**Kick-off: hospital ward service robot**

A hospital systems integrator wants a wheeled robot with a friendly head, face and arms. It drives to a bed, greets the patient, and links them to a doctor by screen and camera. Each one is fitted to one hospital's map, network and software, so a technician must reach battery, router and computer on the ward without disturbing the drives.

We build service robots to order and expect 60 a year. Aim for €9,000 to make each one. Tooling for the whole robot may cost €30,000. We have two fitters and no welder.

**Size**
- At most 650 mm wide, 700 mm long with arms down, 1,650 mm high and 60 kg.
- Turns round in a 750 mm aisle.
- Screen of at least 9 inches, its centre 800 to 1,050 mm high. Camera at 1,250 mm or higher.

**Driving**
- At least 0.7 m/s. Six hours on a charge at 24 V and 65 W mean draw.
- Ramps of 1:12 and sills of 10 mm.
- Stops short of stairs, also on a freshly mopped floor.
- Stays up when pushed at the crown, from any side, with 15% of its weight.

**Gestures**
- Head turns at least 80° each way and nods at least 10° each way. Arms rise at least 80° forward.
- Hands grip nothing, but each arm bears a 0.3 kg bag hung on it.
- A moving arm presses with no more than 20 N at the hand. A patient may pull a hand with 100 N without breaking anything.

**Site**
- The hospital's 24 V docks have two sprung pins, 60 mm apart and 258 mm above the floor, with an infrared beacon midway.
- Emergency stop to ISO 13850. Staff must be able to push a stopped robot aside.
- The skin is wiped daily with disinfectant. A spilt drink must not reach the electrics in the base.

## Design

**Turning between beds, and staying upright**

1. *Footprint.* The base is 576 x 600 mm. With square corners its diagonal would be 832 mm, too long for the 750 mm aisle. Corners of R200 bring the base's swept circle down to 666 mm, but only if the robot turns about its middle. A driven axle 200 mm further forward would sweep over 1,000 mm. So two drive wheels stand on the base's centre line, with castors before and behind.

2. *Low weight.* The floor is 7.94 mm steel, 70 mm above the ground: 0.20 m² x 7.94 mm x 7,850 kg/m³ is about 12.5 kg. The battery lies just above it. Higher up, frame and skin are aluminium and plastic, to stay near 50 kg.

3. *Ramps.* On a rigid chassis the tyres would hang 250 x 268 / 518 / 12 = 10.8 mm clear at the foot of a 1:12 ramp. Sprung wheels would follow, but their load would change with travel. I make both drive arms and the front castor plate one rocker, pivoted 105 mm ahead of the axle and 145 mm behind the front castors. The levers share the load, and 4° each way gives the tyres about 12 mm. The pivot is only 46 mm high, so braking takes little load off the tyres.

4. *Drive.* A 1:12 ramp with 2% rolling drag asks 490 N x 0.103 = 51 N, or 1.9 N m a wheel. Each 60 W gear motor gives 4.5 N m at 100 rpm. On 150 mm wheels that is 0.79 m/s. Power-off brakes hold 0.15 x 30 = 4.5 N m a wheel; the ramp asks 1.5.

5. *Stairs.* Two narrow laser beams meet the floor 320 mm ahead of the front castors. The tyres carry an estimated 42 to 45% of the weight. With friction of 0.3, 2% rolling drag and 50 ms of delay the robot stops in 240 to 255 mm. Astern it sees 285 mm and is held to 0.3 m/s, from which it stops in 50 mm.

**Arms that a patient can push**

6. *One joint per arm.* An elbow would add two motors and wires through both arms, which the cost aim does not allow. A shoulder alone raises the arm 95°, so the arms carry no wires.

7. *Holding and yielding.* A back-drivable motor would drop a raised arm when power fails, or need a brake. A worm gear motor holds without power, but cannot be pushed back. A friction coupling set to 4 N m therefore sits between worm and arm. The bag asks 0.3 x 9.81 x 0.464 = 1.4 N m, and the arm itself, taken generously as 0.9 kg at 0.2 m, 1.8 N m. That makes 3.2 N m against 4, with 7 in the motor. The angle sensor is on the arm's side, so it still reads true after a slip.

8. *The 100 N pull.* Sideways at the hand it makes 46 N m at the shoulder. Over bearings 33 mm apart that is 1,400 N each. The 12 mm shaft journal sees 270 MPa, so the shaft is 42CrMo4. The 12.7 mm arm tube with a 3 mm wall sees about 240 MPa, so it is 7075-T6.

**A head that turns with its cables inside**

9. *Pan.* A 0.6 N m gear motor drives an 80-tooth acetal wheel through a 20-tooth pinion: 2.4 N m before losses, 2.1 rated, at 90°/s. A 4 kg head at 0.15 m radius, brought to speed in 0.2 s, needs about 0.7 N m. The wheel sits on a hollow sleeve with a 30 mm bore for four cables. Pins stop it at 93°.

10. *Tilt.* At 15° the same head asks about 1.5 N m. A 3.5 N m worm motor holds it, and a spring-loaded friction clutch slips at 3.1 N m to spare the worm.

**A skin without moulds, a frame without welds**

11. *Large shells.* One injection mould for the base cover could use up the €30,000. Eight ABS shells are vacuum formed over raised tools instead. This asks for draft (3° on the base), rounded edges and routed openings.

12. *Small covers.* Collar, arm covers, hands and ear buns are printed in nylon powder, which needs no tools and allows undercuts and built-in sockets.

13. *Frame.* With no welder, I bolt 20 x 20 mm slotted profile between laser-cut plates. A 75 N push at the crown acts 1,125 mm above the deck. Over posts 80 mm apart it loads each end screw with 75 x 1,125 / 80 / 2 = 530 N, light work for M5.

14. *Spills.* The cable opening in the base cover has a 12 mm upstand, under the waist.

**Power and wires**

15. The 24 V, 20 Ah pack holds 480 Wh; six hours at 65 W take 390.

16. Two 28 mm dock contacts stand 12 mm off the hatch, about 3 mm beyond its other fittings, and reversing swings the castors forward, so the contacts meet the pins first. A diode in each charging inlet keeps the contacts dead when undocked.

17. The stop button has two contacts, each dropping one of two motor relays in series. A guarded button beside it opens the wheel brakes from the battery while held. With a flat pack they would stay shut, so a reserve battery of 24 V and 2.5 Ah then takes over. It is taped to the lid of the battery box, behind the hatch, and charged from the main pack. The brakes draw 0.8 A, so it can hold them open for 2.5 / 0.8 = 3 hours.

18. Cables rise between the mast posts, gripped in two rubber combs. Leads to the back have service loops, so it can be laid aside still plugged in.

**Making**
- Plates and brackets: laser cut, bent where needed, with small holes tapped in a jig.
- Swing arms, shoulder blocks, cheeks: milled aluminium, for bored bearing seats.
- Shafts, pan sleeve, pan housing: turned.
- Bought: wheels, castors, motors, couplings, bearings, batteries, wheel driver, computer, router, screen, camera, scanner and sensors.

**Assembly and service**
1. Fit rear castors and pivot blocks to the floor; slide in each complete drive from the side; join both with the front castor plate.
2. Add scanner and battery box, with the reserve battery on its lid.
3. Build deck, posts, power board and base cover as one unit, and set it on the chassis.
4. Add waist plate, waist and belt, then the top plate with neck and shoulders.
5. Fit screen frame, electronics tray, collar, arms and head.
6. Close chest, back, side doors and hatch.

The battery comes out through the rear hatch (four screws), the router through the right side door (four, then two under the deck), and the computer, on its tray, from behind the back (six, then four in the tray).

**Check against the brief**
- Size: met. 583 mm wide over the door screws, 615 long with the rear castors trailing, 1,500 high; turning circle 666 over the base, and about 700 over a rear castor as it swings round.
- Mass: met by estimate, about 50 kg.
- Screen and camera: met. 10.1 inches, centred at 929 mm; camera at 1,400.
- Speed and running time: met. 0.79 m/s; 390 of 480 Wh, so the pack must be changed once it has aged to 81%.
- Ramp: met by calculation at the foot; the crest is to be tested once the tyres can no longer rise (see the push below).
- 10 mm sill: missed from standstill. The front castors carry about 140 N, and their 25 mm radius asks 4/3 of that, 187 N. The motors can push 240 N for a moment, but the tyres carry only about 210 N and would slip first. With a run-up there are 15 J to lift them; to be tested. Castors of 50 mm radius would ask 3/4, 105 N, but sweep 749 mm of the 750 mm aisle, and stems moved in would shorten the stance that the crown needs. So the drive program backs off from a sill and takes a run-up: even lifting all of it takes only 490 N x 10 mm = 4.9 J of the 15. What each hit on the sill takes has to be worked out too.
- Stairs: not shown driving straight, missed in turns. The friction of 0.3 is assumed; below about 0.22 the robot overruns its 320 mm, so it has to be measured on a mopped floor and the speed set by it. The flanks are not watched, so the map bars turning with an edge within 500 mm of the robot's middle, 150 mm beyond the castors' swing. Each flank needs a floor sensor too, aimed outside that swing; its place beside door and wheel, and how fast the robot may turn, have to be worked out.
- Push at the crown: missed by calculation. Backward, the worst castor position leaves a lever of about 226 mm: 226 / 1,500 = 15.1% on a rigid chassis. The rocker first gives by up to 4°, which uses up the 1 mm to spare, so this just misses, as may a forward or diagonal push. Sideways the rocker keeps 210 N on the tyres and 140 N on each pair of castors, which may stand 22 mm inward: (210 x 240 + 140 x 78 + 140 x 118) / 490 = 159 mm, so from 10.6% the robot leans until the rocker meets its stop. Hard stops must keep the tyres from rising, shorter posts must bring the crown down to 1,400 mm (screen 829, camera 1,300), and wheels and castors must move out until every side leaves more than 0.15 x 1,400 = 210 mm with the rocker on its stop.
- Head and arm travel: met. 90°, 15° and 95°.
- Bag: met by estimate, 3.2 of 4 N m.
- Hand force: met by estimate. Coupling, arm and bag together give 7.2 / 0.464 = 15.5 N.
- 100 N pull: shaft and tube stand it, with yield points of about 750 and 480 MPa; the joints between them, and an ear bun that a raised arm is pulled against, are to be tested. Sideways at a hand raised to 1,042 mm it makes 104 N m, against 490 N x 159 mm = 78, so the robot leans; the wider stance must bear this too.
- Dock: met on contact pitch (60 mm), height (258 mm) and receiver position (midway).
- Emergency stop: to be assessed to ISO 13850. The red head still needs a yellow ground on the white back, and the relay circuit must be shown to reach at least PL c.
- Pushing aside: to be tested. The button frees the brakes, with a flat pack from the reserve battery, but the push must also turn the gearboxes. If that takes too much force, the drives need a clutch that frees them.
- Disinfectant and spills: to be tested. Side doors and hatch have no seals yet, and need them if a drink gets past.
- Service access: met. Swapping the computer also means unplugging the controller board on the same tray.
- €9,000 and €30,000: not costed; quotes are needed, and whether two fitters can build 60 a year depends on assembly hours still to be worked out. Formed shells, one-joint arms, printed covers and the bolted frame serve them.

The skirt is rigid, with no bumper. Avoiding contact rests on the scanner and ultrasonic sensors. A soft contact bumper round the skirt must drop the motor relays, clear the scanner slot and floor beams, and part at the side doors; the width leaves it 33 mm a side, and the speed near people has to be worked out from its give. The dock contacts, now 5 mm beyond the skirt, must then stand out past the bumper. The model below still lacks the flank sensors, the rocker's hard stops, the shorter posts, the wider stance, the stop button's yellow ground and the bumper with its longer dock contacts; all of them must be in it before release.

design.py (build123d, millimetres) builds the pieces and their assembly, and ends with product, the parts list, where each made piece names the folder of its shop programs. Its other words: bodies: what moves as one, the first standing still; joins: how the copies of a body hold; joints: a tree, each at 0 in the pose drawn; stops: copies that meet at the end of a range; couples: gears, screws, belts and cables; rolls: how it runs on the floor; cables: drawn only; order: each copy with the way it comes from, and how far; show: about six seconds of the product at work; along: threaded on before the wire is fixed; yearly: how many are made in a year; spec: the ratings, loads, sizes and flows of such a product; drives: what moves each axis; tools: tool points with their payload. Part 1 of 5:

FILE: design.py
import functools
import math

from build123d import *


# ---- Stock and fits
PLATE, SHEET, BOX_SHEET, BEND_R, BOX_BEND_R = 4.76, 3.04, 1.9, 4, 2
WALL, PRINT_WALL, GLUE, LEAD_IN = 3, 2.5, 0.1, 0.5
SEAT_GRIP, SEAT_PLAY = 0.02, 0.02  # bearing seats are N7; the thin rings of pan and tilt slide in H7
PIN_GRIP, BUSH_GRIP, JOURNAL_GRIP, SHAFT_PLAY = 0.03, 0.04, 0.01, 0.02  # on the diameter; journals are m5
CLINCH = {3: (4.2, 6.3, 1.5), 4: (5.4, 7.9, 2)}  # self-clinching nut: its hole, body and height
CLEAR = {3: 3.4, 4: 4.5, 5: 5.5, 6: 6.6, 8: 8.4, 10: 10.5}  # screw: its clearance hole
PITCH = {3: 0.5, 4: 0.7, 5: 0.8, 6: 1.0, 8: 1.25, 10: 1.5, 17: 1.0}
SIDES = (1, -1)  # the robot's left, then its right
INSERT_D, INSERT_L, SINK_M4 = 5, 6, 9.2
B6001, B6002, B6802, B6808 = (12, 28, 8, 17.1), (15, 32, 9, 20.4), (15, 24, 5, 17.9), (40, 52, 7, 47.4)  # bore, outside, width, inner ring

# ---- Base cover
BASE_W, BASE_CORNER, BASE_BOTTOM, BASE_TOP, BASE_EDGE, BASE_DRAFT = 576, 200, 68, 378, 28, 3
BASE_L, BASE_Y = 600, 10  # length and middle
SLOT_W, SLOT_H, SLOT_R, SLOT_Z = 490, 30, 6.5, 128
SONAR_Z, SONAR_PITCH, SONAR_D, SONAR_FRONT = 174, 26, 20, (0, 60, -60)
SONAR_REAR = (170, -170)
BASE_OPENING, COVER_SCREWS = (240, 204, 20), (320, 110)  # under the waist
UPSTAND, UPSTAND_H, UPSTAND_DRAFT, UPSTAND_EDGE, UPSTAND_FOOT = (264, 228, 32), 12, 10, 6, 4  # it keeps spills out of that opening
HATCH_Z, HATCH_OPENING, HATCH_SIZE, HATCH_SCREWS = 225, (140, 242, 8), (176, 256, 10), (160, 200)  # battery and power board come out here, the board once the reserve battery is off the lid, as it hides a board screw
SWITCH_AT, SOCKET_AT, RECEIVER_AT, CONTACTS_AT = (-48, 80), (48, 80), (0, 32), [(-30, 32), (30, 32)]  # on the hatch
PANEL_HOLE, SOCKET_HOLE, RECEIVER_HOLE = 22.3, 16.2, 12.3  # 22 mm panel parts, a GX16 socket and an M12 sensor
CONTACT_D, CONTACT_HEAD, CONTACT_STUD, CONTACT_WASHER = 28, 12, 16, (6.4, 18, 1.6)  # they meet the dock's sprung pins before anything else does
HATCH_PAD, HATCH_PAD_V = (100, 60), -55
DOOR_Z, DOOR_SIZE, DOOR_SCREWS = 209, (200, 282, 10), (184, 220)  # a door on each flank, for router, wheel driver, scanner and drives
DOORWAY_W, DOORWAY_TOP, DOORWAY_R = 164, 336, 8  # open through the rim, so that a drive slides out

# ---- Floor sensors
# Their narrow beams leave by the scanner's slot and two holes behind, and meet the floor 320 ahead of the front castors and 285 behind the rear ones.
BEAM_FRONT, BEAM_REAR, BEAM_Z, BEAM_DIP, BEAM_HOLE, LENS_BACK = (20, -20), (155, -155), 130, 25, 20, 34
FLOOR_SENSOR, FLOOR_SENSOR_HOLES, FLOOR_LENS, FLOOR_LEAD = (12, 16, 30), (8, 22), 8, 3
SENSOR_PAD, SENSOR_PAD_V, SENSOR_WEB = (32, 30, 3), 16, 6  # the bracket stays above the scanner's plane

# ---- Chassis
# Both swing arms and the rocker plate with the front castors are one rocker under the bottom plate. Its levers share out the weight, so that all six wheels stay loaded on sills and ramps.
FLOOR_Z, FLOOR_T, FLOOR_GAP, FLOOR_FRONT = 70, 7.94, 5, -155
FLOOR_TOP = FLOOR_Z + FLOOR_T
ROCKER_GAP, ROCKER_PLAY, ROCKER_RANGE = 8, 7, 4  # to the cover's outside and to the bottom plate; the tyres rise and drop 12 between the castors, and a 1:12 ramp asks 10.7
CASTOR_XS, CASTOR_YS, CASTOR_BAR = (100, 140), (-240, 278), (35, 44, 3)  # front, then rear; the bar's length past each stem, its width and corners
CASTOR_D, CASTOR_W, CASTOR_TRAIL, CASTOR_HEAD, CASTOR_HUB = 50, 18, 22, 36, 22
TRACK, WHEEL_D, WHEEL_W, AXLE_Y = 480, 150, 36, BASE_Y
AXLE_Z = WHEEL_D / 2
SWING_T, SWING_BOSS, SWING_BEAM, SWING_FILLET = 25, 33, 24, 8
PIVOT_Y, PIVOT_Z, PIVOT_D, PIVOT_L, BUSH_D, BUSH_L = -105, -29, 12, 30, 14, 9  # from the axle: the pivot lies low, so that braking takes little load off the tyres
NOSE_ROOT, NOSE_END, NOSE_TIP, NOSE_SCREWS, NOSE_TAP = -176, -226, 20, (-188, -214), 14  # from the axle: the arm's nose carries the rocker plate
BUMP_PAD, BUMP_Y = (24, 24, 8), 45  # before and behind the pivot
GEARBOX_W, GEARBOX_HOLES, WORM_OFFSET, WHEEL_MOTOR_STEPS = 60, (48, 48), 40, ((57, 74), (50, 104), (44, 120))
AXLE_D, AXLE_COLLAR, AXLE_COLLAR_L, AXLE_IN, AXLE_OUT, AXLE_SCREW = 15, 20, 7, 84, 28, 6
SWING_X = (TRACK - WHEEL_W - SWING_T) / 2 - AXLE_COLLAR_L
AXLE_SPACER, AXLE_TAP, AXLE_WASHER = SWING_T / 2 - B6002[2], 14, (6.4, 17, 3)
KEY_W, KEY_L, KEY_DEPTH, KEYS_AT = 5, 16, 3, (-55, 17.5)  # DIN 6885 A 5 x 5
PIVOT_BLOCK, PIVOT_BLOCK_SCREWS, PIVOT_SEAT = (25.4, 50.8, 36), 34, 2.8
GEARBOX_CUT, WHEEL_CUT = (118, 128, 18), (218, 170, 0)  # from x to the edge, length, middle behind the axle: the drive slides in from the side
SCANNER_Y, SCANNER_Z, SCANNER_D, SCANNER_HOLES = -185, 100, 76, (40, 30)
SCANNER_BRACKET, SCANNER_FEET = (90, 50, 146), 126  # width over the legs, depth, width over the feet
DRIVER_X, DRIVER_SIZE, DRIVER_HOLES, UNIT_FLANGE = 148, (84, 96, 32), (70, 84), 4  # it hangs under the deck, behind the left door
POWER_Z, POWER_SIZE, POWER_HOLES, POWER_PLATE = 290, (160, 110), (110, 98), (140, 112, 6.35)  # behind the hatch, over the battery
POWER_PLUGS = {"battery": (-70, 22), "switch": (-34, 24), "wheels": (62, 22), "socket": (-71, -4), "dock": (-71, -22), "release": (-24, -19), "brakes": (72, -4),
               "router": (-45, -35), "computer": (-33, -35), "stop": (10, -14), "trunk": (38, -19), "signals": (48, -31), "reserve": (20, 42)}
BOARD_T, BOARD_HOLE, BOARD_STANDOFF, TALL_STANDOFF, COLLAR_STANDOFF = 1.6, 3.2, 8, 30, 20
BATTERY_SIZE, BATTERY_Y, BATTERY_PLAY, BATTERY_PAD = (130, 170, 110), 202, 0.5, 6
BOX_Z, BOX_L, BOX_FEET, BOX_FEET_Y, BOX_RIM, BOX_STOP = FLOOR_TOP + TALL_STANDOFF, 152, (96, 84), 180, 20, (100, 40)
BOX_HALF = BATTERY_SIZE[0] / 2 + 1 + BOX_SHEET
BOX_H = BOX_SHEET + BATTERY_PAD + BATTERY_SIZE[2] + BATTERY_PLAY
LID_SCREWS, BATTERY_LEAD, LID_NOTCH = (2 * BOX_HALF + BOX_RIM + 2, 130), (-46, 63), 24
RESERVE_SIZE, RESERVE_AT = (68, 130, 20), (40, 210)  # on the battery's lid, behind the hatch: it opens the wheel brakes when the battery is flat

# ---- Frame of 20 x 20 slotted profile
POST, POST_SLOT, POST_LIP, POST_ROOM, POST_FLOOR, POST_CORE, POST_TAP = 20, 6.2, 1.8, 11, 3.7, 4.2, 14
BASE_POSTS, WAIST_POST_X, FRONT_POST, REAR_POST = (120, 180), 100, (70, -40), (40, 40)
MAST = [(s * x, y) for x, y in (FRONT_POST, REAR_POST) for s in SIDES]
DECK_SIZE, DECK_Y, DECK_TOP, CABLE_WAY = (390, 270, 30), 20, BASE_TOP - WALL, (100, 46, 12)  # it roofs the power board
LANES = {"release": (-42, 4), "screen": (-34, 4), "sonars": (-24, 3.5), "wheels": (-17, 3.5), "computer": (-10, 4.5), "network": (-2, 5), "scanner": (6, 4), "stop": (14, 5), "supply": (23, 6),
         "signals": (33, 5), "floor": (42, 7.4)}  # up the mast: x, diameter
COMB, COMB_SLIT = (116, 56, 3), 1
ROUTER_X, ROUTER_SIZE, ROUTER_HOLES = -148, (44, 70, 22), 82  # it hangs under the deck, behind the right door
TOP_Z, TOP_BAR, TOP_MIDDLE = 1070, (324, 64), (180, 140)
TOP_TOP = TOP_Z + PLATE

# ---- Waist: two lobes under an oval belt. Rows: height, half width, half depth
WAIST_TOP, CREASE, CREASE_W, WAIST_FULL, WAIST_EDGE = 598, 20, 26, 2.4, 6
WAIST_BLEND, WAIST_BLEND_H = 10, 8  # it flares into the base
WAIST_GAP = 1.5  # it hangs from the waist plate, and its trimmed foot stays clear of the base cover
WAIST_ROWS = [(BASE_TOP + WAIST_GAP + WAIST_BLEND_H, 200, 142), (465, 186, 135), (540, 174, 128), (WAIST_TOP, 166, 123)]
BELT_A, BELT_B, BELT_BOTTOM, BELT_EDGE, BELT_DRAFT, BELT_FULL = 174, 150, 568, 8, 3, 2.3
WAIST_OPENING, BELT_SCREWS, WAIST_PLATE = (228, 130, 20), (260, 44), (290, 150, 55)

# ---- Chest. Rows: depth and height on the middle line, then at the flank
CHEST_ROWS = [((0, 1107), (0, 1104)), ((60, 1105), (36, 1102)), ((110, 1099.5), (66, 1093)), ((138, 1082), (86, 1071)), ((147, 1040), (94, 1025)),
              ((149, 960), (96, 950)), ((149, 880), (92, 875)), ((146, 790), (79, 790)), ((139, 690), (54, 690)), ((126, 580), (16, 580))]
CHEST_FLANK, CHEST_SIDE, CHEST_SIDE_R = 190, [(150, 580), (184, 810), (184, 1042), (158, 1125)], (900, 200)
CHEST_BOTTOM, CHEST_EDGE, CHEST_DRAFT, SEAM = WAIST_TOP + WALL + 1, 12, 3, 0.3
BEZEL_W, BEZEL_H, BEZEL_R, BEZEL_Y, BEZEL_EDGE, BEZEL_FOOT, BEZEL_DRAFT, SCREEN_Z = 226, 304, 20, 162, 5, 3, 6, 929
WINDOW = (184, 262, 3.3)  # the cutter's radius in its corners
SCREEN_SIZE, SCREEN_VIEW, GASKET, VESA, VESA_Z = (198, 276, 14), (136, 217), 2, 75, 919  # VESA 75, M4
NECK_HOLE, ARM_HOLE, WELL_HOLE = 85, 22, 16
BACK_Y, BACK_SCREWS, BACK_SCREWS_Z, STOP_Z = 153, (180, 160), 900, 1036
RELEASE_X, RELEASE_GUARD = -70, (30, 24, 10)  # beside the stop button, under the thumb of whoever pushes the robot
SPEAKER_Z, SPEAKER_RING, GRILLE_D, GRILLE_PITCH = 835, (70, 59), 5, 10
SPEAKER_PLUG, SPEAKER_PLUG_Z = (24, 10, 8), 886
VENT_Z, VENT, VENT_PITCH, VENTS = 935, (6.5, 64), 16, 7
BLOCK, BLOCK_Y, BLOCK_ZS, BLOCK_INSET = (16, 20, 16), -26, (935, 685), 16
TRUNK_LIP, TRUNK_LIP_T, TRUNK_LIP_PLAY, TRUNK_LIP_X, TRUNK_LIP_RING = (-22, 10), 4.6, 0.3, 121, 40  # it is glued into the chest, and the back slides over it
FLANK_SCREW, FLANK_EAR = (40, 640), (20, 9)  # the back's lower screws, and the width and thickness of the ears they go into
FRAME_TOP, FRAME_WEB, FINGER = 970, 110, 40
FOOT_Z, FOOT_W = WAIST_TOP - WALL, 24  # screen frame and tray stand on the waist plate
TRAY_W, TRAY_ZS, TRAY_RIM, TRAY_SCREW_ZS = 140, (680, 1004), 102, (692, 992)
COMPUTER_Z, COMPUTER_SIZE, COMPUTER_HOLES = 782, (116, 112, 38), (40, 80)
CONTROL_Z, CONTROL_SIZE, CONTROL_HOLES = 922, (120, 110), (110, 100)
CONTROL_PLUGS = {"supply": (-24, -47), "signals": (-41, -48), "wheels": (20, -48), "sonars": (34, -48), "floor": (-14, -32), "computer": (4, -32),
                 "left shoulder": (-53, 8), "right shoulder": (53, 8), "left sensor": (-53, 28), "right sensor": (53, 28),
                 "pan motor": (-32, 48), "pan sensor": (-17, 48), "lamps": (0, 48), "tilt sensor": (17, 48), "tilt motor": (32, 48)}

# ---- Arms: lengths run down from the end of the shoulder's bend
SHOULDER_Z, ARM_FACE, BEND_X, ELBOW_R, ELBOW_BEND, ARM_LEAN = 1002, 188, 190, 39, 42, 1.8
SLEEVE_TOP, SLEEVE_END, SLEEVE_R, SLEEVE_END_R, SLEEVE_ROUND = 7, 159, 41, 39, 7
FOREARM_END, FOREARM_R, WRIST_R, HAND_R, SPIGOT, SPIGOT_PLAY = 399, 34, 30, 37, 8, 0.25
HAND_AT = FOREARM_END + math.sqrt(HAND_R**2 - WRIST_R**2)
ROOT_SEAM, ROOT_SEAM_W = 4, 0.8  # so many degrees round the bend
ARM_RANGE = (-15, 95)
TUBE_D, TUBE_WALL, TUBE_TOP, TUBE_END, STUD_L, STUD_INSERT = 12.7, 3, -55, 401, 30, 12
HUB, HUB_L, HUB_BORE_L, ARM_SCREW_X = 25.4, 55, 24, 200

# ---- Shoulder drive
# A worm holds the arm without power. The coupling slips at 4 N m, so that a hand turns the arm either way until, about upright, it meets the ear bun, and the sensor reads the arm's side of it.
MOTOR_X, CLUTCH_X, CLUTCH = 85, 89, (26, 32)
BRACKET_W, BRACKET_BELOW, BRACKET_FOOT, BRACKET_SCREWS = 52, 43, 35, (104, 18)
SHOULDER_X, SHOULDER_BLOCK, SHOULDER_BELOW, SHOULDER_SCREWS = 144, (44, 60), 24, 40  # 100 N across the hand puts 1400 N on each bearing
SHOULDER_LIP, BEARING_CAP, CAP_SCREWS, CAP_TAP = 3, (56, 32, 2.28), (42, 20), 8  # lip and cap shut the outer rings in
SHOULDER_SPACER, SHAFT_SPACER = SHOULDER_BLOCK[0] - SHOULDER_LIP - 2 * B6001[2], (12.1, 16)
SHAFT_FROM, SHAFT_TO, SHAFT_D, CLIP_12 = 106, 211, 16, (11.5, 1.1, 1)  # DIN 471 groove, its width, the ring
SHAFT_COLLAR, RELIEF = (20, 166.6, 169), 0.2  # a shaft is so much thinner between its journals
ARM_MAGNET, ARM_SENSOR_Z = (32, 4), 20.5
GAP_RING, GAP_RING_HUB, GAP_RING_BORE = (42, 70, 177, 185.5), (22, 173.2), 16.2

# ---- Neck
NECK_R, FLANGE_R, FLANGE_Z, FLANGE_RISE, NECK_BLEND = 95, 123, 1107.5, 14, 10
MIC_Z, MIC_PITCH, MIC_D, MIC_RIM, WELL_AT, WELL_D, WELL_FLOOR = 1154, 34, 6, 11, (111, 18), 10.5, 10
MIC_Y, MIC_BOARD, MIC_SCREWS = -70, (112, 14, 3), 68
TILT_Z, DOME_RISE, PAN_RANGE, TILT_RANGE = 1187, 53, 90, 15
HOUSING_D, HOUSING_L, HOUSING_RIB, HOUSING_PCD = 70, 36, 48, 61
HOUSING_PIN, HOUSING_PIN_DEPTH, PIN_PLAY, BOSS_PLAY, PAN_SPACER = (4, 12), 8, 0.1, 0.03, (40.1, 44, HOUSING_L - 2 * B6808[2])  # two dowels and the motor's boss set the gears' centres
SLEEVE_BORE, SLEEVE_BOTTOM, SLEEVE_STEP, SLEEVE_FLANGE, CLIP_40 = 30, 1025, 43.5, (74, 6), (37.5, 1.85, 1.75)
MODULE, PAN_TEETH, PINION_TEETH, BACKLASH, GEAR_Z, GEAR_W, GEAR_SCREWS = 1, 80, 20, 0.1, 1084, 10, (16, 63)  # a driver passes outside the tilt stop pins
PINION_Y = -MODULE * (PAN_TEETH + PINION_TEETH) / 2
PINION_Z, PINION_HUB, PINION_L, PINION_BORE = 1076, (16, 7), 17.5, 6
RING_MAGNET, ANGLE_SENSOR, ANGLE_SENSOR_HOLES, PAN_SENSOR_Y = (50, 4), (26, 7.4, 7), 18, 29.5
TURNTABLE_Z, TURNTABLE_R, PAN_STOP_R, PAN_STOP_ANGLE, PAN_PIN = GEAR_Z + GEAR_W, 42, 52, 102, (8, 20)
NECK_LANES = {"tilt motor": (-9, 0, 3.5), "tilt sensor": (-3, 8, 3), "lamps": (9, 2, 2.5), "camera": (2, -7, 3.5)}  # up the pan sleeve: x, y, diameter
BUNG_Z, BUNG = 1091, (SLEEVE_BORE + 0.5, 6)
CHEEK_X, CHEEK_T, CHEEK_W, CHEEK_ABOVE, CHEEK_SCREWS = 22, 8, 60, 42, 34
CHEEK_RELIEF, PILOT_PLAY = (21, 6.5), 0.05  # behind the bearing; the motor's boss is piloted in what is left
WORM_HOLES, TILT_STOP, TILT_PIN, TILT_FLOAT = [(s * 15, z) for z in (-13, 35) for s in SIDES], (24, 24.8), (6, 60), 0.1
TILT_SHAFT_D, TILT_SHAFT_END, TILT_SEAT, TILT_STEP, WORM_SHAFT, TILT_SET_X = 25, 28, 18, 17.5, (8, 15), 17.5
HEAD_POST, HEAD_POST_BELOW, HEAD_POST_SCREWS, CARRIER_Z = (19.05, 25.4), 14, 13, 1296
TILT_SENSOR, TILT_MAGNET, MAGNET_GAP = (40, 36, 7), (6, 3), 2
MAGNET_ARM, MAGNET_ARM_Z, SADDLE, SADDLE_SCREW_Z = (6, 16), 50, (14, 32), 70  # thickness and width; it reaches over the cheek from the head post
# A lock nut presses the head post on a lining through two disc springs, with about 505 N. It is set with a spring balance until the head slips at 3.1 N m, under the motor's 3.5,
# so that a hand turns the head to its stops and spares the worm; a tab washer then locks it. One notch is 0.1 N m, and wear is taken up in the same way.
LINING, SUPPORT, DISC = (18.2, 25, 1.5), (18.05, 25, 1), (18.3, 35.5, 0.9, 1.7)  # bore, outside, thickness; a disc of 2.05 is pressed to 1.7
LOCK_NUT, LOCK_NUT_SLOT, TAB_WASHER, TABS = (17, 28, 5), (4, 2), (24, 32, 1), 13  # DIN 981 KM3, M17 x 1, and DIN 5406 MB3
TILT_SEAT_END, TAB_GROOVE, TAB_GROOVE_R = -14.2, 4, 6.9

# ---- Head. Rows: half width and height of its outline
HEAD_ROWS = ((84, 1178), (124, 1203), (151, 1232), (171, 1268), (183, 1305), (186, 1340), (180, 1376), (161, 1415), (128, 1452), (72, 1484), (0, 1496))
HAIR_ROWS = ((78, 1184), (116, 1206), (148, 1233), *HEAD_ROWS[3:])  # it tucks in behind the jaw
PARTING_Y, FACE_DEPTH, REAR_DEPTH, JAW_HOLE = -22, 0.76, 1.0, 100  # depth over half width
FRINGE_GAP, FRINGE_WALL, HAIR_LINE, HAIR_HALF, HAIR_CORNER = 0.1, 4, 1413, 192, 100
FRINGE_END = 1348  # it ends blunt at the temples
HAIR_PROUD = FRINGE_GAP + FRINGE_WALL
EYE_X, EYE_Z, EYE_W, EYE_H, CAMERA_Z, CAMERA_D, CAMERA_RIM = 82, 1336, 67, 56, 1400, 18, 21
LENS_T, WINDOW_T, LEDGE, EYE_SUNK, MOUTH_SUNK, WINDOW_SUNK = 6, 4, 2, 1.8, 0.6, 1.5  # each lies on a ledge of the face spine, and dowels it to the face
MOUTH_Z, MOUTH_W, MOUTH_RISE, MOUTH_THICK, MOUTH_TIP = 1233, 46, 15, 12, 1.3
EAR_Y, EAR_Z, EAR_R, EAR_RISE, EAR_SEAT, EAR_SCREWS = 42, 1283, 62, 28, 10, 50
CARRIER_W, CARRIER_FRONT, CARRIER_REAR, CARRIER_TOP, CARRIER_WINGS, CARRIER_WAY = 90, -112, 140, 1422, (220, 50), (-50, SLEEVE_BORE)
DOUBLER, DOUBLER_Y, DOUBLER_SCREWS = (76, 234, 6.35), 14, (56, 212)  # under the carrier
LIP_Z, LIP_GLUED, LIP_L, LIP_PLAY = 1300, 8, 6, 0.5  # the rear head slides over it
SPINE_W, SPINE_ZS, SPINE_SCREWS, SPINE_SCREWS_Z, MOUTH_LED_Z = 60, (1220, 1378, 1413), (36, 42), 1343, 1242
REAR_BLOCK, REAR_SCREWS, REAR_Z, REAR_WELL = (90, 24), 56, 1334, 9
EYE_BOARD, EYE_HOLES, EYE_PLUG, CAMERA_HOLES = (52, 44), 42, (7, -15), 28

# ---- Pan motor, from its data sheet
PLANETARY_GEAR_MOTOR_D = 28  # gearbox diameter
PLANETARY_GEAR_MOTOR_MOTOR = 27.7  # motor diameter
PLANETARY_GEAR_MOTOR_GEAR = 33  # gearbox length, longer with each stage
PLANETARY_GEAR_MOTOR_CAN = 38  # motor length behind it
PLANETARY_GEAR_MOTOR_ENC = 0  # encoder's length behind the motor, without its plug; 0 without one
PLANETARY_GEAR_MOTOR_SHAFT = 6  # shaft diameter
PLANETARY_GEAR_MOTOR_FLAT = 5.5  # shaft thickness at the flat
PLANETARY_GEAR_MOTOR_CUT = 12  # length of the flat
PLANETARY_GEAR_MOTOR_E = 16  # shaft length from the front face
PLANETARY_GEAR_MOTOR_BOSS = 16  # centring boss diameter
PLANETARY_GEAR_MOTOR_BH = 2  # centring boss height
PLANETARY_GEAR_MOTOR_PCD = 22  # bolt circle
PLANETARY_GEAR_MOTOR_N = 4  # tapped holes
PLANETARY_GEAR_MOTOR_MS = 3  # thread of the holes
PLANETARY_GEAR_MOTOR_DEEP = 5  # depth of the holes

# ---- Shoulder and tilt motors, from their data sheet
WORM_GEAR_MOTOR_BOX_L = 58  # gearbox length
WORM_GEAR_MOTOR_BOX_W = 40  # gearbox width
WORM_GEAR_MOTOR_BOX_H = 33  # gearbox height
WORM_GEAR_MOTOR_END = 18  # from the shaft to the gearbox's far end
WORM_GEAR_MOTOR_MOTOR = 31.5  # motor diameter
WORM_GEAR_MOTOR_MOTOR_L = 52  # motor length
WORM_GEAR_MOTOR_SHAFT = 8  # output shaft's diameter
WORM_GEAR_MOTOR_OUT = 15  # shaft beyond the mounting face
WORM_GEAR_MOTOR_FLAT = 7  # shaft across its flat
WORM_GEAR_MOTOR_FLAT_L = 12  # length of the flat
WORM_GEAR_MOTOR_BACK = 0  # shaft beyond the other side (0 = one shaft end)
WORM_GEAR_MOTOR_BOSS = 13  # diameter of the bush round the shaft
WORM_GEAR_MOTOR_BOSS_H = 1  # height of that bush
WORM_GEAR_MOTOR_HX = 48  # fixing holes, along the gearbox
WORM_GEAR_MOTOR_HY = 30  # fixing holes, across
WORM_GEAR_MOTOR_SCREW = 4  # fixing thread, metric coarse
WORM_GEAR_MOTOR_DEEP = 6  # depth of the thread

# ---- Stop button, from its data sheet
EMERGENCY_STOP_D = 22  # threaded body in the hole
EMERGENCY_STOP_COLLAR = 29.5  # collar diameter
EMERGENCY_STOP_COLLAR_H = 11  # collar height
EMERGENCY_STOP_HEAD = 40  # mushroom head diameter
EMERGENCY_STOP_HEAD_H = 19  # head height
EMERGENCY_STOP_RISE = 39  # head's top above the panel, without a key
EMERGENCY_STOP_TRAVEL = 5  # travel to the latch
EMERGENCY_STOP_KEY_D = 0  # lock barrel in the head, 0 for twist release
EMERGENCY_STOP_PANEL = 2  # panel thickness that it is drawn for
EMERGENCY_STOP_MAX_PANEL = 5  # thickest panel
EMERGENCY_STOP_NUT = 29  # fixing ring diameter
EMERGENCY_STOP_NUT_H = 6  # fixing ring height
EMERGENCY_STOP_DEEP = 47  # depth behind the panel's front, without solder tabs
EMERGENCY_STOP_BLOCK_W = 10  # width of one contact block
EMERGENCY_STOP_BLOCK_L = 38  # length of the contact blocks
EMERGENCY_STOP_BLOCKS = 2  # contact blocks side by side
EMERGENCY_STOP_SCREW = 5.5  # head of a terminal screw, turned from behind (0: solder tabs)
EMERGENCY_STOP_TERM_W = 0  # solder tab's width (0: screw terminals)
EMERGENCY_STOP_TERM_T = 0  # solder tab's thickness
EMERGENCY_STOP_TERM_L = 0  # solder tab's length

# ---- Charge socket, from its data sheet
CIRCULAR_GX_RING = 3  # pins on the circle
CIRCULAR_GX_MID = 0  # pins in the middle, 0 or 1
CIRCULAR_GX_PC = 7.6  # pins' circle
CIRCULAR_GX_PIND = 2  # pin diameter
CIRCULAR_GX_THREAD = 16  # thread, pitch 1 mm
CIRCULAR_GX_FRONT = 11.5  # from the panel's back to the front end
CIRCULAR_GX_FLANGE = 19  # flange diameter
CIRCULAR_GX_FT = 2.5  # flange thickness
CIRCULAR_GX_REAR = 16  # diameter behind the flange
CIRCULAR_GX_BACK = 7.5  # from the panel's back to the insert's end
CIRCULAR_GX_CUP = 4.5  # length of the solder cups
CIRCULAR_GX_L = 23.5  # length overall
CIRCULAR_GX_INSIDE = 13.2  # bore for the plug
CIRCULAR_GX_NUT = 18  # nut across flats
CIRCULAR_GX_NUTT = 2  # nut thickness

# ---- Loudspeaker, from its data sheet
SPEAKER_FRAME_W = 66  # frame's width, both ways
SPEAKER_FRAME_DEEP = 33  # depth behind the flange
SPEAKER_FRAME_CUT = 61  # cut-out
SPEAKER_FRAME_PITCH = 53  # between the screw holes, both ways
SPEAKER_FRAME_HOLE = 3.6  # screw hole
SPEAKER_FRAME_TRAY = 19  # basket depth
SPEAKER_FRAME_MAG = 45  # magnet diameter
SPEAKER_FRAME_MAG_T = 8  # magnet thickness
SPEAKER_FRAME_MAG_ID = 22  # magnet's hole
SPEAKER_FRAME_PLATE = 3  # thickness of each steel plate at the magnet

X, Y, Z = Vector(1, 0, 0), Vector(0, 1, 0), Vector(0, 0, 1)
UP, DOWN = (Align.CENTER, Align.CENTER, Align.MIN), (Align.CENTER, Align.CENTER, Align.MAX)


# ================================================================ Places and features
def at(point, way=Z, x=None):
    """A place whose z axis points along way."""
    return Plane(Vector(point), x_dir=x, z_dir=way).location


def grid(w, h, x=0, y=0):
    return [(x + i * w / 2, y + j * h / 2) for j in SIDES for i in SIDES]


def ring(d, count, first=45):
    return [(d / 2 * math.cos(a), d / 2 * math.sin(a)) for a in (math.radians(first + 360 * k / count) for k in range(count))]


def tan(angle):
    return math.tan(math.radians(angle))


def bores(d, depth, places, point=False):
    """Holes that run down from these places, with a drill's point if blind."""
    with BuildPart(mode=Mode.PRIVATE) as hole:
        Cylinder(d / 2, depth, align=DOWN)
        if point:
            with Locations((0, 0, -depth)):
                Cone(0, d / 2, d / 2 / tan(59), align=DOWN)
    return [place * hole.part for place in places]


def turned(outline):
    """A solid of revolution about z from its half section, (radius, height) corner by corner."""
    with BuildPart(mode=Mode.PRIVATE) as body:
        with BuildSketch(Plane.XZ):
            Polygon(*outline, align=None)
        revolve(axis=Axis.Z)
    return body.part


def folded(path, t, r):
    """The section of a sheet, bent at right angles, whose middle runs along path."""
    points = [Vector(p) for p in path]
    lefts = [Z.cross((b - a).normalized()) * t / 2 for a, b in zip(points, points[1:])]
    shifts = [lefts[0], *[a + b for a, b in zip(lefts, lefts[1:])], lefts[-1]]
    with BuildSketch(mode=Mode.PRIVATE) as section:
        Polygon(*[p - s for p, s in zip(points, shifts)], *[p + s for p, s in zip(points, shifts)][::-1], align=None)
        for corner, a, b in zip(points[1:], lefts, lefts[1:]):
            inward = (a + b) * math.copysign(1, a.cross(b).Z)
            fillet(section.vertices().sort_by_distance(corner + inward)[0], r)
            fillet(section.vertices().sort_by_distance(corner - inward)[0], r + t)
    return section.sketch


def on_base(angle, z):
    """On the base cover's outside, facing out: angle 0 is ahead, 90 the robot's left."""
    way = Vector(math.sin(math.radians(angle)), -math.cos(math.radians(angle)), 0)
    corner = Vector((BASE_W / 2 - BASE_CORNER) * ((way.X > 0.01) - (way.X < -0.01)), BASE_Y + math.copysign(BASE_L / 2 - BASE_CORNER, way.Y), z)
    return at(corner + way * (BASE_CORNER - (z - BASE_BOTTOM) * tan(BASE_DRAFT)), way, Z.cross(way))


def on_flank(side, y, z):
    """On the outside of chest or back, facing out, and the way out as seen from the front."""
    (x0, z0), (x1, z1) = next(pair for pair in zip(CHEST_SIDE, CHEST_SIDE[1:]) if pair[0][1] < z < pair[1][1])
    out = Vector(side * (z1 - z0), 0, x0 - x1).normalized()
    point = Vector(side * (x0 + (x1 - x0) * (z - z0) / (z1 - z0)), y, z) - out * abs(y) * tan(CHEST_DRAFT)
    return at(point, out + Y * math.copysign(tan(CHEST_DRAFT), y), Y.cross(out)), out


def in_flank(side, z):
    """Where a screw meets a boss of the trunk lip: its x points into the wall, its z to the back."""
    place, out = on_flank(side, 0, z)
    return at(place.position - out * BLOCK_INSET + Y * BLOCK_Y, Y, out)


@functools.cache
def head_line(rows, grow):
    """The head's outline, grown outward."""
    run = [sum(math.dist(a, b) for a, b in zip(rows, rows[1:k + 1])) for k in range(len(rows))]
    line = Edge.make_spline([(r, 0, z) for r, z in rows], [(0.87, 0, 0.5), (-1, 0, 0)], parameters=run, scale=False)
    return [line @ (k / 40) + (line % (k / 40)).cross(-Y) * grow for k in range(41)]


def head_depth(depth, grow):
    widest = max(r for r, z in HEAD_ROWS)
    return math.copysign((abs(depth) * widest + grow) / (widest + grow), depth)


def on_head(rows, depth, grow, z, x=None, y=None):
    """On the head's surface, facing out, with its own x level; depth is negative on the face."""
    low, high = next(pair for pair in zip(head_line(rows, grow), head_line(rows, grow)[1:]) if pair[0].Z <= z < pair[1].Z)
    slope, k = (high.X - low.X) / (high.Z - low.Z), head_depth(depth, grow)
    r = low.X + slope * (z - low.Z)
    x, v = (x, math.sqrt(r * r - x * x)) if y is None else (x * math.sqrt(r * r - ((y - PARTING_Y) / k) ** 2), (y - PARTING_Y) / k)
    way = Vector(x, v / k, -r * slope).normalized()
    return at((x, PARTING_Y + k * v, z), way, Z.cross(way))


SONARS = [on_base(angle, SONAR_Z) for angle in SONAR_FRONT + SONAR_REAR]
HATCH = on_base(180, HATCH_Z) * Rot(-BASE_DRAFT, 0, 0)
HATCH_BLOCKS = [HATCH * Pos(u, v, -WALL) for u, v in grid(*HATCH_SCREWS)]
DOORS = [at((s * (BASE_W / 2 - (DOOR_Z - BASE_BOTTOM) * tan(BASE_DRAFT)), BASE_Y, DOOR_Z), X * s, Y * s) * Rot(-BASE_DRAFT, 0, 0) for s in SIDES]
DOOR_BLOCKS = [door * Pos(u, v, -WALL) for door in DOORS for u, v in grid(*DOOR_SCREWS)]
BEAMS = [on_base(angle, BEAM_Z) for angle in BEAM_FRONT + BEAM_REAR]
LENS = Pos(0, LENS_BACK * tan(BEAM_DIP), -LENS_BACK) * Rot(BEAM_DIP, 0, 0)  # from where the beam passes the cover; its z is the beam
SENSOR_NUTS = [LENS * at((FLOOR_SENSOR[0] / 2, 0, -back), -X) for back in FLOOR_SENSOR_HOLES]
FLANK_BLOCKS, FLANK_SCREWS = [in_flank(s, z) for z in BLOCK_ZS for s in SIDES], [on_flank(s, *FLANK_SCREW)[0] for s in SIDES]
EYES = [on_head(HEAD_ROWS, -FACE_DEPTH, 0, EYE_Z, s * EYE_X) for s in SIDES]
CAMERA, MOUTH = (on_head(HEAD_ROWS, -FACE_DEPTH, 0, z, 0) for z in (CAMERA_Z, MOUTH_Z))
EARS = [on_head(HAIR_ROWS, REAR_DEPTH, HAIR_PROUD, EAR_Z, s, EAR_Y) * Pos(0, 0, -EAR_SEAT) for s in SIDES]
GRILLE = [(0, 0), *ring(2 * GRILLE_PITCH, 6, 0), *ring(4 * GRILLE_PITCH, 12, 0)]
MIC_XS = [(k - 1.5) * MIC_PITCH for k in range(4)]
PAN_STOPS = [(s * PAN_STOP_R * math.sin(math.radians(PAN_STOP_ANGLE)), PAN_STOP_R * math.cos(math.radians(PAN_STOP_ANGLE))) for s in SIDES]
ARM = Pos(BEND_X, 0, -ELBOW_BEND) * Rot(0, ARM_LEAN, 0) * Pos(ELBOW_BEND, 0, 0)  # from the shoulder axis to the end of the bend
PIVOT_FACE = SWING_X - SWING_T / 2 - 1.1
SCREEN_BACK = -BEZEL_Y + WALL + GASKET + SCREEN_SIZE[2]
TRAY_Y, POWER_Y = REAR_POST[1] + POST / 2, (BASE_POSTS[1] + POST) / 2
WELL_Z, MAGNET_X = TOP_TOP + COLLAR_STANDOFF, -CHEEK_X - CHEEK_T - TILT_SENSOR[2] - MAGNET_GAP


# ================================================================ The skin
def base_body(wall, below=0):
    """The base cover's outside, or what lies a wall's thickness within it; below carries it on past the rim."""
    inset = wall / math.cos(math.radians(BASE_DRAFT)) - below * tan(BASE_DRAFT)
    with BuildPart(mode=Mode.PRIVATE) as body:
        with BuildSketch(Plane.XY.offset(BASE_BOTTOM - below)), Locations((0, BASE_Y)):
            RectangleRounded(BASE_W - 2 * inset, BASE_L - 2 * inset, BASE_CORNER - inset)
        extrude(amount=BASE_TOP - wall - BASE_BOTTOM + below, taper=BASE_DRAFT)
        fillet(body.edges().group_by(Axis.Z)[-1], BASE_EDGE - wall)
        with BuildSketch(Plane.XY.offset(BASE_TOP - wall)):
            RectangleRounded(*UPSTAND)
            offset(amount=-wall * tan(45 - UPSTAND_DRAFT / 2))
        extrude(amount=UPSTAND_H, taper=UPSTAND_DRAFT)
        foot = [e for e in body.edges() if abs(e.center().Z - BASE_TOP + wall) < 0.01 and abs(e.center().X) < UPSTAND[0] / 2 + 1 and abs(e.center().Y) < UPSTAND[1] / 2 + 1]
        fillet(foot, UPSTAND_FOOT + wall)
        fillet(body.edges().group_by(Axis.Z)[-1], UPSTAND_EDGE - wall)
    return body.part


def oval(z, a, b, full, crease=0.0, inset=0.0):
    """A level outline, fuller than an ellipse, with a crease in front and behind."""
    def point(angle):
        c, s = math.cos(math.radians(angle)), math.sin(math.radians(angle))
        r = (abs(c / a) ** full + abs(s / b) ** full) ** (-1 / full)
        return Vector(r * c, s * (r - crease * math.exp(-math.hypot(r * c, 8) / CREASE_W)), z)
    points = [point(k) + Z.cross((point(k + 0.5) - point(k - 0.5)).normalized()) * inset for k in range(0, 181, 4)]
    ahead = Y * (points[1] - points[0]).length
    half = Edge.make_spline(points, [ahead, -ahead], parameters=list(range(len(points))), scale=False)
    return Wire([half, half.rotate(Axis.Z, 180)])


def waist_body(wall, below=0):
    """The waist's outside, or what lies a wall's thickness within it; below carries it on past the flare."""
    def section(end, near, shift, inset):
        return oval(*[e + (n - e) * shift / (near[0] - end[0]) for e, n in zip(end, near)], WAIST_FULL, CREASE, inset)
    body = Solid.make_loft([*[oval(*row, WAIST_FULL, CREASE, wall) for row in WAIST_ROWS[:-1]], section(WAIST_ROWS[-1], WAIST_ROWS[-2], -wall, wall)])
    body = body.fillet(WAIST_EDGE - wall, body.edges().group_by(Axis.Z)[-1])
    r, sweep = WAIST_BLEND + wall, math.asin(WAIST_BLEND_H / WAIST_BLEND)
    flare = [(-r * math.sin(sweep * k / 4), r * math.cos(sweep * k / 4) - WAIST_BLEND) for k in range(4, -1, -1)]
    body += Solid.make_loft([section(*WAIST_ROWS[:2], *step) for step in flare])
    if below:
        body += Solid.make_loft([section(*WAIST_ROWS[:2], *step) for step in ((-WAIST_BLEND_H - below, flare[0][1]), flare[0])], ruled=True)
    return body


def belt_body(wall, below=0):
    body = Solid.make_loft([oval(z, BELT_A, BELT_B, BELT_FULL, 0, wall + (z - BELT_BOTTOM) * tan(BELT_DRAFT)) for z in (BELT_BOTTOM - below, WAIST_TOP + WALL - wall)], ruled=True)
    return body.fillet(BELT_EDGE - wall, body.edges().group_by(Axis.Z)[-1])


def breast(wall, past):
    """The crowned front of the trunk, lofted across it."""
    steps = [0, 1, 1.9, 2.6, 3.5, 5, 6.5, 8.2, 10, 12]
    rows = [[Vector(0, -row[k][0], row[k][1]) for row in CHEST_ROWS] for k in (0, 1)]
    middle, flank = (Edge.make_spline(p, [p[1] - p[0], (p[-1] - p[-2]) / 2], parameters=steps, scale=False) for p in rows)
    sections = []
    for x, line in ((-CHEST_FLANK, flank), (0, middle), (CHEST_FLANK, flank)):
        points = []
        for k in range(41):
            inward = line.tangent_at(k / 40).cross(-X)
            slope = 2 * x / CHEST_FLANK**2 * (flank @ (k / 40) - middle @ (k / 40)).dot(inward)
            points.append(line @ (k / 40) + X * x + inward * wall * math.hypot(1, slope))
        points[0] += (line % 0) * (past - points[0].Y) / (line % 0).Y
        corner = Vector(x, past, points[-1].Z)
        sections.append(Wire([Edge.make_spline(points, parameters=[-40 * past / line.length, *range(1, 41)]), Edge.make_line(points[-1], corner), Edge.make_line(corner, points[0])]))
    return Solid.make_loft(sections)


def flanks(wall, past):
    """The trunk's outline from the front, drafted toward the breast."""
    sections = []
    for y in (past + 1, -BEZEL_Y):
        with BuildSketch(mode=Mode.PRIVATE) as outline:
            Polygon(*CHEST_SIDE, *[(-x, z) for x, z in CHEST_SIDE[::-1]], align=None)
            for (x, z), r in zip(CHEST_SIDE[1:3], CHEST_SIDE_R):
                fillet([v for v in outline.vertices() if abs(v.Y - z) < 0.01], r)
            offset(amount=y * tan(CHEST_DRAFT) - wall / math.cos(math.radians(CHEST_DRAFT)), kind=Kind.INTERSECTION)
        sections.append(Plane.XZ.offset(-y) * outline.face().outer_wire())
    return Solid.make_loft(sections, ruled=True)


@functools.cache
def trunk_body(wall, panel_y, past=14):
    """Half of the trunk, facing -y, with its flat raised panel."""
    body = (breast(wall, past) & flanks(wall, past)).solid()
    crown = body.faces().filter_by(lambda f: f.center().Y < -100).sort_by(SortBy.AREA)[-1]
    body = body.fillet(CHEST_EDGE - wall, [e for e in crown.edges() if abs(e.center().X) > 100])
    inset = wall * tan(45 - BEZEL_DRAFT / 2)
    with BuildPart(mode=Mode.PRIVATE) as panel:
        with BuildSketch(Plane.XZ.offset(panel_y - wall)), Locations((0, SCREEN_Z)):
            RectangleRounded(BEZEL_W - 2 * inset, BEZEL_H - 2 * inset, BEZEL_R - inset)
        extrude(amount=-65, taper=-BEZEL_DRAFT)
        fillet(panel.edges().group_by(Axis.Y)[0], BEZEL_EDGE - wall)
    body += panel.part
    foot = next(f for f in body.faces() if f.inner_wires()).inner_wires()[0]
    return body.fillet(BEZEL_FOOT + wall, foot.edges())


@functools.cache
def head_body(rows, depth, grow):
    """Half of the head, lofted through level half ellipses that stand on its outline."""
    *points, top = head_line(rows, grow)
    k, sections = head_depth(depth, grow), []
    for p in points:
        arc = [Vector(p.X * math.cos(a), PARTING_Y + k * p.X * math.sin(a), p.Z) for a in (math.pi * j / 24 for j in range(25))]
        ahead = Y * k * p.X * math.pi / 24
        sections.append(Wire([Edge.make_spline(arc, [ahead, -ahead], parameters=list(range(25)), scale=False), Edge.make_line(arc[-1], arc[0])]))
    return Solid.make_loft([*sections, Vertex(0, PARTING_Y, top.Z)])


def face_body(grow):
    return head_body(HEAD_ROWS, -FACE_DEPTH, grow)


def rear_body(wall):
    """The back of the head, with a flat seat for each ear bun."""
    return head_body(HAIR_ROWS, REAR_DEPTH, HAIR_PROUD - wall) - [ear * Pos(0, 0, -wall) * Cylinder(1.3 * EAR_R, 30, align=UP, mode=Mode.PRIVATE) for ear in EARS]


def hairline():
    """From the front: what the fringe leaves bare."""
    return Pos(0, HAIR_LINE - 150) * RectangleRounded(2 * HAIR_HALF, 300, HAIR_CORNER, mode=Mode.PRIVATE)


def smile(grow=0.0):
    with BuildSketch(mode=Mode.PRIVATE) as shape:
        with BuildLine():
            top = MOUTH_RISE - MOUTH_THICK / 2
            ThreePointArc((-MOUTH_W / 2, top), (0, MOUTH_THICK / 2 - 2 * MOUTH_TIP - 2), (MOUTH_W / 2, top))
            ThreePointArc((MOUTH_W / 2, top), (0, -MOUTH_THICK / 2 - 2), (-MOUTH_W / 2, top))
        make_face()
        offset(amount=MOUTH_TIP + grow)
    return shape.sketch


# ================================================================ Formed shells
def make_base_cover():
    with BuildPart() as cover:
        add(base_body(0))
        add(base_body(WALL, 1), mode=Mode.SUBTRACT)
        with BuildSketch(Plane.XY.offset(BASE_TOP + UPSTAND_H)):
            RectangleRounded(*BASE_OPENING)
            with GridLocations(*COVER_SCREWS, 2, 2):
                Circle(CLEAR[4] / 2)
        extrude(amount=-UPSTAND_H - 2 * WALL, mode=Mode.SUBTRACT)
        with BuildSketch(Plane.XZ.offset(100)), Locations((0, SLOT_Z)):
            RectangleRounded(SLOT_W, SLOT_H, SLOT_R)
        extrude(amount=BASE_L / 2, mode=Mode.SUBTRACT)
        with BuildSketch(Plane(HATCH.position, X, Y)):
            RectangleRounded(*HATCH_OPENING)
        extrude(amount=4 * WALL, both=True, mode=Mode.SUBTRACT)
        with BuildSketch(Plane.YZ), Locations((BASE_Y, BASE_BOTTOM)):
            RectangleRounded(DOORWAY_W, 2 * (DOORWAY_TOP - BASE_BOTTOM), DOORWAY_R)
        extrude(amount=BASE_W, both=True, mode=Mode.SUBTRACT)
        add(bores(CLEAR[4], 3 * WALL, [block * Pos(0, 0, 2 * WALL) for block in HATCH_BLOCKS + DOOR_BLOCKS]), mode=Mode.SUBTRACT)
        add(bores(BEAM_HOLE, 3 * WALL, [beam * Pos(0, 0, WALL) for beam in BEAMS[2:]]), mode=Mode.SUBTRACT)
        add(bores(SONAR_D, 15, [p * Pos(s * SONAR_PITCH / 2, 0, 3) for p in SONARS for s in SIDES]), mode=Mode.SUBTRACT)
    return cover.part


def waist_openings():
    with BuildPart(mode=Mode.PRIVATE) as openings:
        with BuildSketch(Plane.XY.offset(WAIST_TOP)):
            RectangleRounded(*WAIST_OPENING)
            with GridLocations(*BELT_SCREWS, 2, 2):
                Circle(CLEAR[4] / 2)
        extrude(amount=2 * WALL, both=True)
    return openings.part


def make_waist():
    with BuildPart() as waist:
        add(waist_body(0))
        add(waist_body(WALL), mode=Mode.SUBTRACT)
        add(waist_openings(), mode=Mode.SUBTRACT)
    return waist.part


def make_belt():
    with BuildPart() as belt:
        add(belt_body(0))
        add(belt_body(WALL, 1), mode=Mode.SUBTRACT)
        add(waist_openings(), mode=Mode.SUBTRACT)
    return belt.part


def trunk_shell(panel_y):
    """Chest or back, facing -y, trimmed for belt, neck and arms."""
    with BuildPart(mode=Mode.PRIVATE) as shell:
        add(trunk_body(0, panel_y))
        add(trunk_body(WALL, panel_y), mode=Mode.SUBTRACT)
        with Locations((0, -SEAM, CHEST_BOTTOM)):
            Box(500, 200, 600, align=(Align.CENTER, Align.MAX, Align.MIN), mode=Mode.INTERSECT)
        with Locations((0, 0, FLANGE_Z)):
            Cylinder(NECK_HOLE, 30, mode=Mode.SUBTRACT)
        with Locations(at((0, 0, SHOULDER_Z), X)):
            Cylinder(ARM_HOLE, 500, mode=Mode.SUBTRACT)
    return shell.part


def make_chest():
    with BuildPart() as chest:
        add(trunk_shell(BEZEL_Y))
        with BuildSketch(Plane.XZ.offset(BEZEL_Y)), Locations((0, SCREEN_Z)):
            RectangleRounded(*WINDOW)
        extrude(amount=2 * WALL, both=True, mode=Mode.SUBTRACT)
    return chest.part


def make_back():  # drawn facing -y like the chest
    with BuildPart() as back:
        add(trunk_shell(BACK_Y))
        with BuildSketch(Plane.XZ.offset(BACK_Y)):
            with Locations((0, STOP_Z), (-RELEASE_X, STOP_Z)):
                Circle(PANEL_HOLE / 2)
            with Locations(*grid(*BACK_SCREWS, 0, BACK_SCREWS_Z)):
                Circle(CLEAR[4] / 2)
            with Locations((0, SPEAKER_Z)):
                with GridLocations(SPEAKER_FRAME_PITCH, SPEAKER_FRAME_PITCH, 2, 2):
                    Circle(CLEAR[3] / 2)
                with Locations(*GRILLE):
                    Circle(GRILLE_D / 2)
            with Locations((0, VENT_Z)), GridLocations(VENT_PITCH, 0, VENTS, 1):
                SlotOverall(VENT[1], VENT[0], rotation=90)
        extrude(amount=2 * WALL, both=True, mode=Mode.SUBTRACT)
        with BuildSketch(Plane.XY.offset(FLANGE_Z + 2)), Locations(*[(s * WELL_AT[0], 0) for s in SIDES]):  # open to the seam, so that it comes off under the collar
            SlotCenterToCenter(2 * WELL_AT[1], WELL_HOLE, rotation=90)
        extrude(amount=-15, mode=Mode.SUBTRACT)
        add(bores(CLEAR[4], 2 * WALL, [Rot(0, 0, 180) * place * Pos(0, 0, 1) for place in FLANK_SCREWS]), mode=Mode.SUBTRACT)
    return back.part


def make_face_shell():
    with BuildPart() as face:
        add(face_body(0))
        add(face_body(-WALL), mode=Mode.SUBTRACT)
        with Locations((0, 0, TILT_Z)):
            Cylinder(JAW_HOLE, 80, mode=Mode.SUBTRACT)
        with BuildSketch(*[Plane(eye).offset(WALL) for eye in EYES]):
            Ellipse(EYE_W / 2, EYE_H / 2)
        with BuildSketch(Plane(MOUTH).offset(WALL)):
            add(smile())  # the cutter's radius at its tips
        extrude(amount=-6 * WALL, mode=Mode.SUBTRACT)
        with Locations(CAMERA):
            CounterSinkHole(CAMERA_D / 2, CAMERA_RIM / 2, 4 * WALL, counter_sink_angle=90)
    return face.part


def make_fringe():
    with BuildPart() as fringe:
        add(face_body(HAIR_PROUD))
        add(face_body(FRINGE_GAP), mode=Mode.SUBTRACT)
        with BuildSketch(Plane.XZ):
            add(hairline())
        extrude(amount=200, mode=Mode.SUBTRACT)
        split(bisect_by=Plane.XY.offset(FRINGE_END))
    return fringe.part


def make_rear_head():
    with BuildPart() as rear:
        add(rear_body(0))
        add(rear_body(WALL), mode=Mode.SUBTRACT)
        with Locations((0, PARTING_Y + SEAM, EYE_Z)):
            Box(500, 50, 500, align=(Align.CENTER, Align.MAX, Align.CENTER), mode=Mode.SUBTRACT)
        with Locations((0, 0, TILT_Z)):
            Cylinder(JAW_HOLE, 100, mode=Mode.SUBTRACT)
        add(bores(CLEAR[4], 8, [ear * Pos(s * EAR_SCREWS / 2, 0, 1) for ear in EARS for s in SIDES]), mode=Mode.SUBTRACT)
        add(bores(REAR_WELL, 40, [at((s * REAR_SCREWS / 2, CARRIER_REAR + 45, REAR_Z), Y) for s in SIDES]), mode=Mode.SUBTRACT)
    return rear.part

# ================================================================ Printed covers
def make_collar():
    dome = math.degrees(math.asin(DOME_RISE / NECK_R))
    with BuildPart() as collar:
        for inset, mode in ((0, Mode.ADD), (PRINT_WALL, Mode.SUBTRACT)):
            with BuildSketch(Plane.XZ) as section:
                with BuildLine():
                    top = CenterArc((0, TILT_Z), NECK_R - inset, 0, dome) @ 1
                    rim = [(FLANGE_R - inset * 2.5, FLANGE_Z)] if inset else [(FLANGE_R, FLANGE_Z), (FLANGE_R, FLANGE_Z + 1)]
                    Polyline(top, (top.X, TILT_Z + DOME_RISE + 1), (0, TILT_Z + DOME_RISE + 1), (0, FLANGE_Z), *rim, (NECK_R - inset, FLANGE_Z + FLANGE_RISE - inset * 0.7), (NECK_R - inset, TILT_Z))
                make_face()
                fillet(section.vertices().sort_by_distance((NECK_R, FLANGE_Z + FLANGE_RISE))[0], NECK_BLEND + inset)
            revolve(axis=Axis.Z, mode=mode)
        wells = [Pos(s * WELL_AT[0], WELL_AT[1], WELL_Z) for s in SIDES]
        with BuildPart(mode=Mode.PRIVATE) as bosses:
            with Locations(*wells):
                Cylinder(WELL_HOLE / 2 - 0.75, 3 * FLANGE_RISE, align=UP)
            add(turned([(0, WELL_Z), (FLANGE_R, WELL_Z), (FLANGE_R, FLANGE_Z + 0.4), (NECK_R, FLANGE_Z + FLANGE_RISE - 0.6), (0, FLANGE_Z + FLANGE_RISE - 0.6)]), mode=Mode.INTERSECT)
        add(bosses.part)
        add(bores(WELL_D, 20, [well * Pos(0, 0, WELL_FLOOR + 20) for well in wells]) + bores(CLEAR[4], 20, [well * Pos(0, 0, 20) for well in wells]), mode=Mode.SUBTRACT)
        with BuildPart(mode=Mode.PRIVATE) as ducts:  # they lead from the ports to the microphone board
            with BuildSketch(Plane.XZ.offset(-MIC_Y)), Locations((0, MIC_Z)):
                RectangleRounded(MIC_BOARD[0] + 2, MIC_BOARD[1], 3)
            extrude(amount=NECK_R)
            with Locations((0, 0, MIC_Z)):
                Cylinder(NECK_R - 1, 30, mode=Mode.INTERSECT)
        add(ducts.part)
        add(bores(MIC_D, 30, [at((x, MIC_Y, MIC_Z), Y) for x in MIC_XS]), mode=Mode.SUBTRACT)
        add(bores(4, 7, [at((s * MIC_SCREWS / 2, MIC_Y, MIC_Z), Y) for s in SIDES]), mode=Mode.SUBTRACT)
        ports = [Vector(x, -math.sqrt(NECK_R**2 - x * x), 0) for x in MIC_XS]
        add(bores(MIC_RIM, 2, [at(p * (1 + 1 / NECK_R) + Z * MIC_Z, p) for p in ports]), mode=Mode.SUBTRACT)
    return collar.part


def make_ear_bun():
    with BuildPart() as ear:
        with Locations((0, 0, EAR_RISE)):
            Sphere(EAR_R)
            Sphere(EAR_R - PRINT_WALL, mode=Mode.SUBTRACT)
        split(bisect_by=Plane.XY)
        Cylinder(math.sqrt(EAR_R**2 - EAR_RISE**2) - 1, PRINT_WALL, align=UP)
        with GridLocations(EAR_SCREWS, 0, 2, 1):
            Cylinder(6, 10, align=UP)
            Cylinder(INSERT_D / 2, 10, align=UP, mode=Mode.SUBTRACT)
        with GridLocations(0, EAR_SCREWS, 1, 2):  # the powder leaves here
            Cylinder(14, PRINT_WALL, align=UP, mode=Mode.SUBTRACT)
    return ear.part


def shoulder_bend(r, end):
    """A round section carried from the trunk round the bend, and so far down the arm."""
    with BuildPart(mode=Mode.PRIVATE) as bend:
        with BuildSketch(Plane.YZ.offset(BEND_X)):
            Circle(r)
        revolve(axis=Axis((BEND_X, 0, -ELBOW_BEND), Y), revolution_arc=90 + ARM_LEAN)
        with Locations(ARM):
            Cylinder(r, end, align=DOWN)
    return bend.part


def shoulder_shell(screw_side):
    with BuildPart() as shell:
        add(shoulder_bend(ELBOW_R, SLEEVE_TOP))
        with Locations(at((ARM_FACE, 0, 0), X)):
            Cylinder(ELBOW_R, BEND_X - ARM_FACE, align=UP)
        with Locations(ARM * Pos(0, 0, -SLEEVE_TOP + 2)):
            Cylinder(ELBOW_R - 1, SPIGOT + 2, align=DOWN)
        add(shoulder_bend(ELBOW_R - WALL, SLEEVE_TOP + SPIGOT), mode=Mode.SUBTRACT)
        with Locations(Pos(BEND_X, 0, -ELBOW_BEND) * Rot(0, ROOT_SEAM, 0) * at((0, 0, ELBOW_BEND), X)):  # the seam round its root
            add(make_ring(2 * (ELBOW_R - ROOT_SEAM_W), 2 * ELBOW_R + 2, ROOT_SEAM_W), mode=Mode.SUBTRACT)
        with BuildPart(mode=Mode.PRIVATE) as socket:  # it holds the hub
            with Locations((BEND_X, 0, 0)):
                Box(HUB_L + 1, HUB + 6, HUB + 6, align=(Align.MIN, Align.CENTER, Align.CENTER))
            with Locations(at((ARM_SCREW_X, 0, 0), Y * screw_side)):
                Cylinder(7.5, ELBOW_R, align=UP)
            add(shoulder_bend(ELBOW_R - 1, SLEEVE_TOP), mode=Mode.INTERSECT)
        add(socket.part)
        with Locations((ARM_FACE, 0, 0)):
            Box(HUB_L, HUB + 0.4, HUB + 0.4, align=(Align.MIN, Align.CENTER, Align.CENTER), mode=Mode.SUBTRACT)
        with Locations(ARM):
            Cylinder(TUBE_D / 2 + 0.1, ELBOW_BEND, align=UP, mode=Mode.SUBTRACT)
        with Locations(at((ARM_SCREW_X, 0, 0), Y * screw_side)):
            Cylinder(5, ELBOW_R + 1, align=UP, mode=Mode.SUBTRACT)
    return shell.part


def make_left_shoulder():
    return shoulder_shell(1)


def make_right_shoulder():
    with BuildPart() as shell:
        add(mirror(shoulder_shell(1), Plane.XZ, mode=Mode.PRIVATE))
    return shell.part


def make_arm_sleeve():
    seat, neck = ELBOW_R - 1 + SPIGOT_PLAY, FOREARM_R - 2 + SPIGOT_PLAY
    with BuildPart() as sleeve:
        with BuildSketch(Plane.XZ) as section:
            Polygon((seat, -SLEEVE_TOP), (SLEEVE_R, -SLEEVE_TOP), (SLEEVE_END_R, -SLEEVE_END + SLEEVE_ROUND), (FOREARM_R + 1, -SLEEVE_END), (neck, -SLEEVE_END), (neck, -SLEEVE_END + SPIGOT),
                    (SLEEVE_END_R - PRINT_WALL, -SLEEVE_END + 2 * SPIGOT), (seat, -SLEEVE_TOP - 2 * SPIGOT), align=None)
            fillet(section.vertices().sort_by_distance((SLEEVE_END_R, -SLEEVE_END + SLEEVE_ROUND))[0], 2 * SLEEVE_ROUND)
            fillet(section.vertices().sort_by_distance((SLEEVE_R, -SLEEVE_TOP))[0], 1.5)
        revolve(axis=Axis.Z)
    return sleeve.part


def make_forearm():
    neck, bore = FOREARM_R - 2, TUBE_D / 2 + SPIGOT_PLAY
    with BuildPart() as forearm:
        add(turned([(neck - PRINT_WALL, SPIGOT - SLEEVE_END), (neck - 1, SPIGOT - SLEEVE_END), (neck, SPIGOT - 1 - SLEEVE_END), (neck, -SLEEVE_END), (FOREARM_R, -SLEEVE_END), (WRIST_R, -FOREARM_END),
                    (bore, -FOREARM_END), (bore, WALL - FOREARM_END), (WRIST_R - PRINT_WALL, WALL - FOREARM_END), (FOREARM_R - PRINT_WALL - 0.2, -SLEEVE_END - SPIGOT), (neck - PRINT_WALL, -SLEEVE_END - 3)]))
    return forearm.part
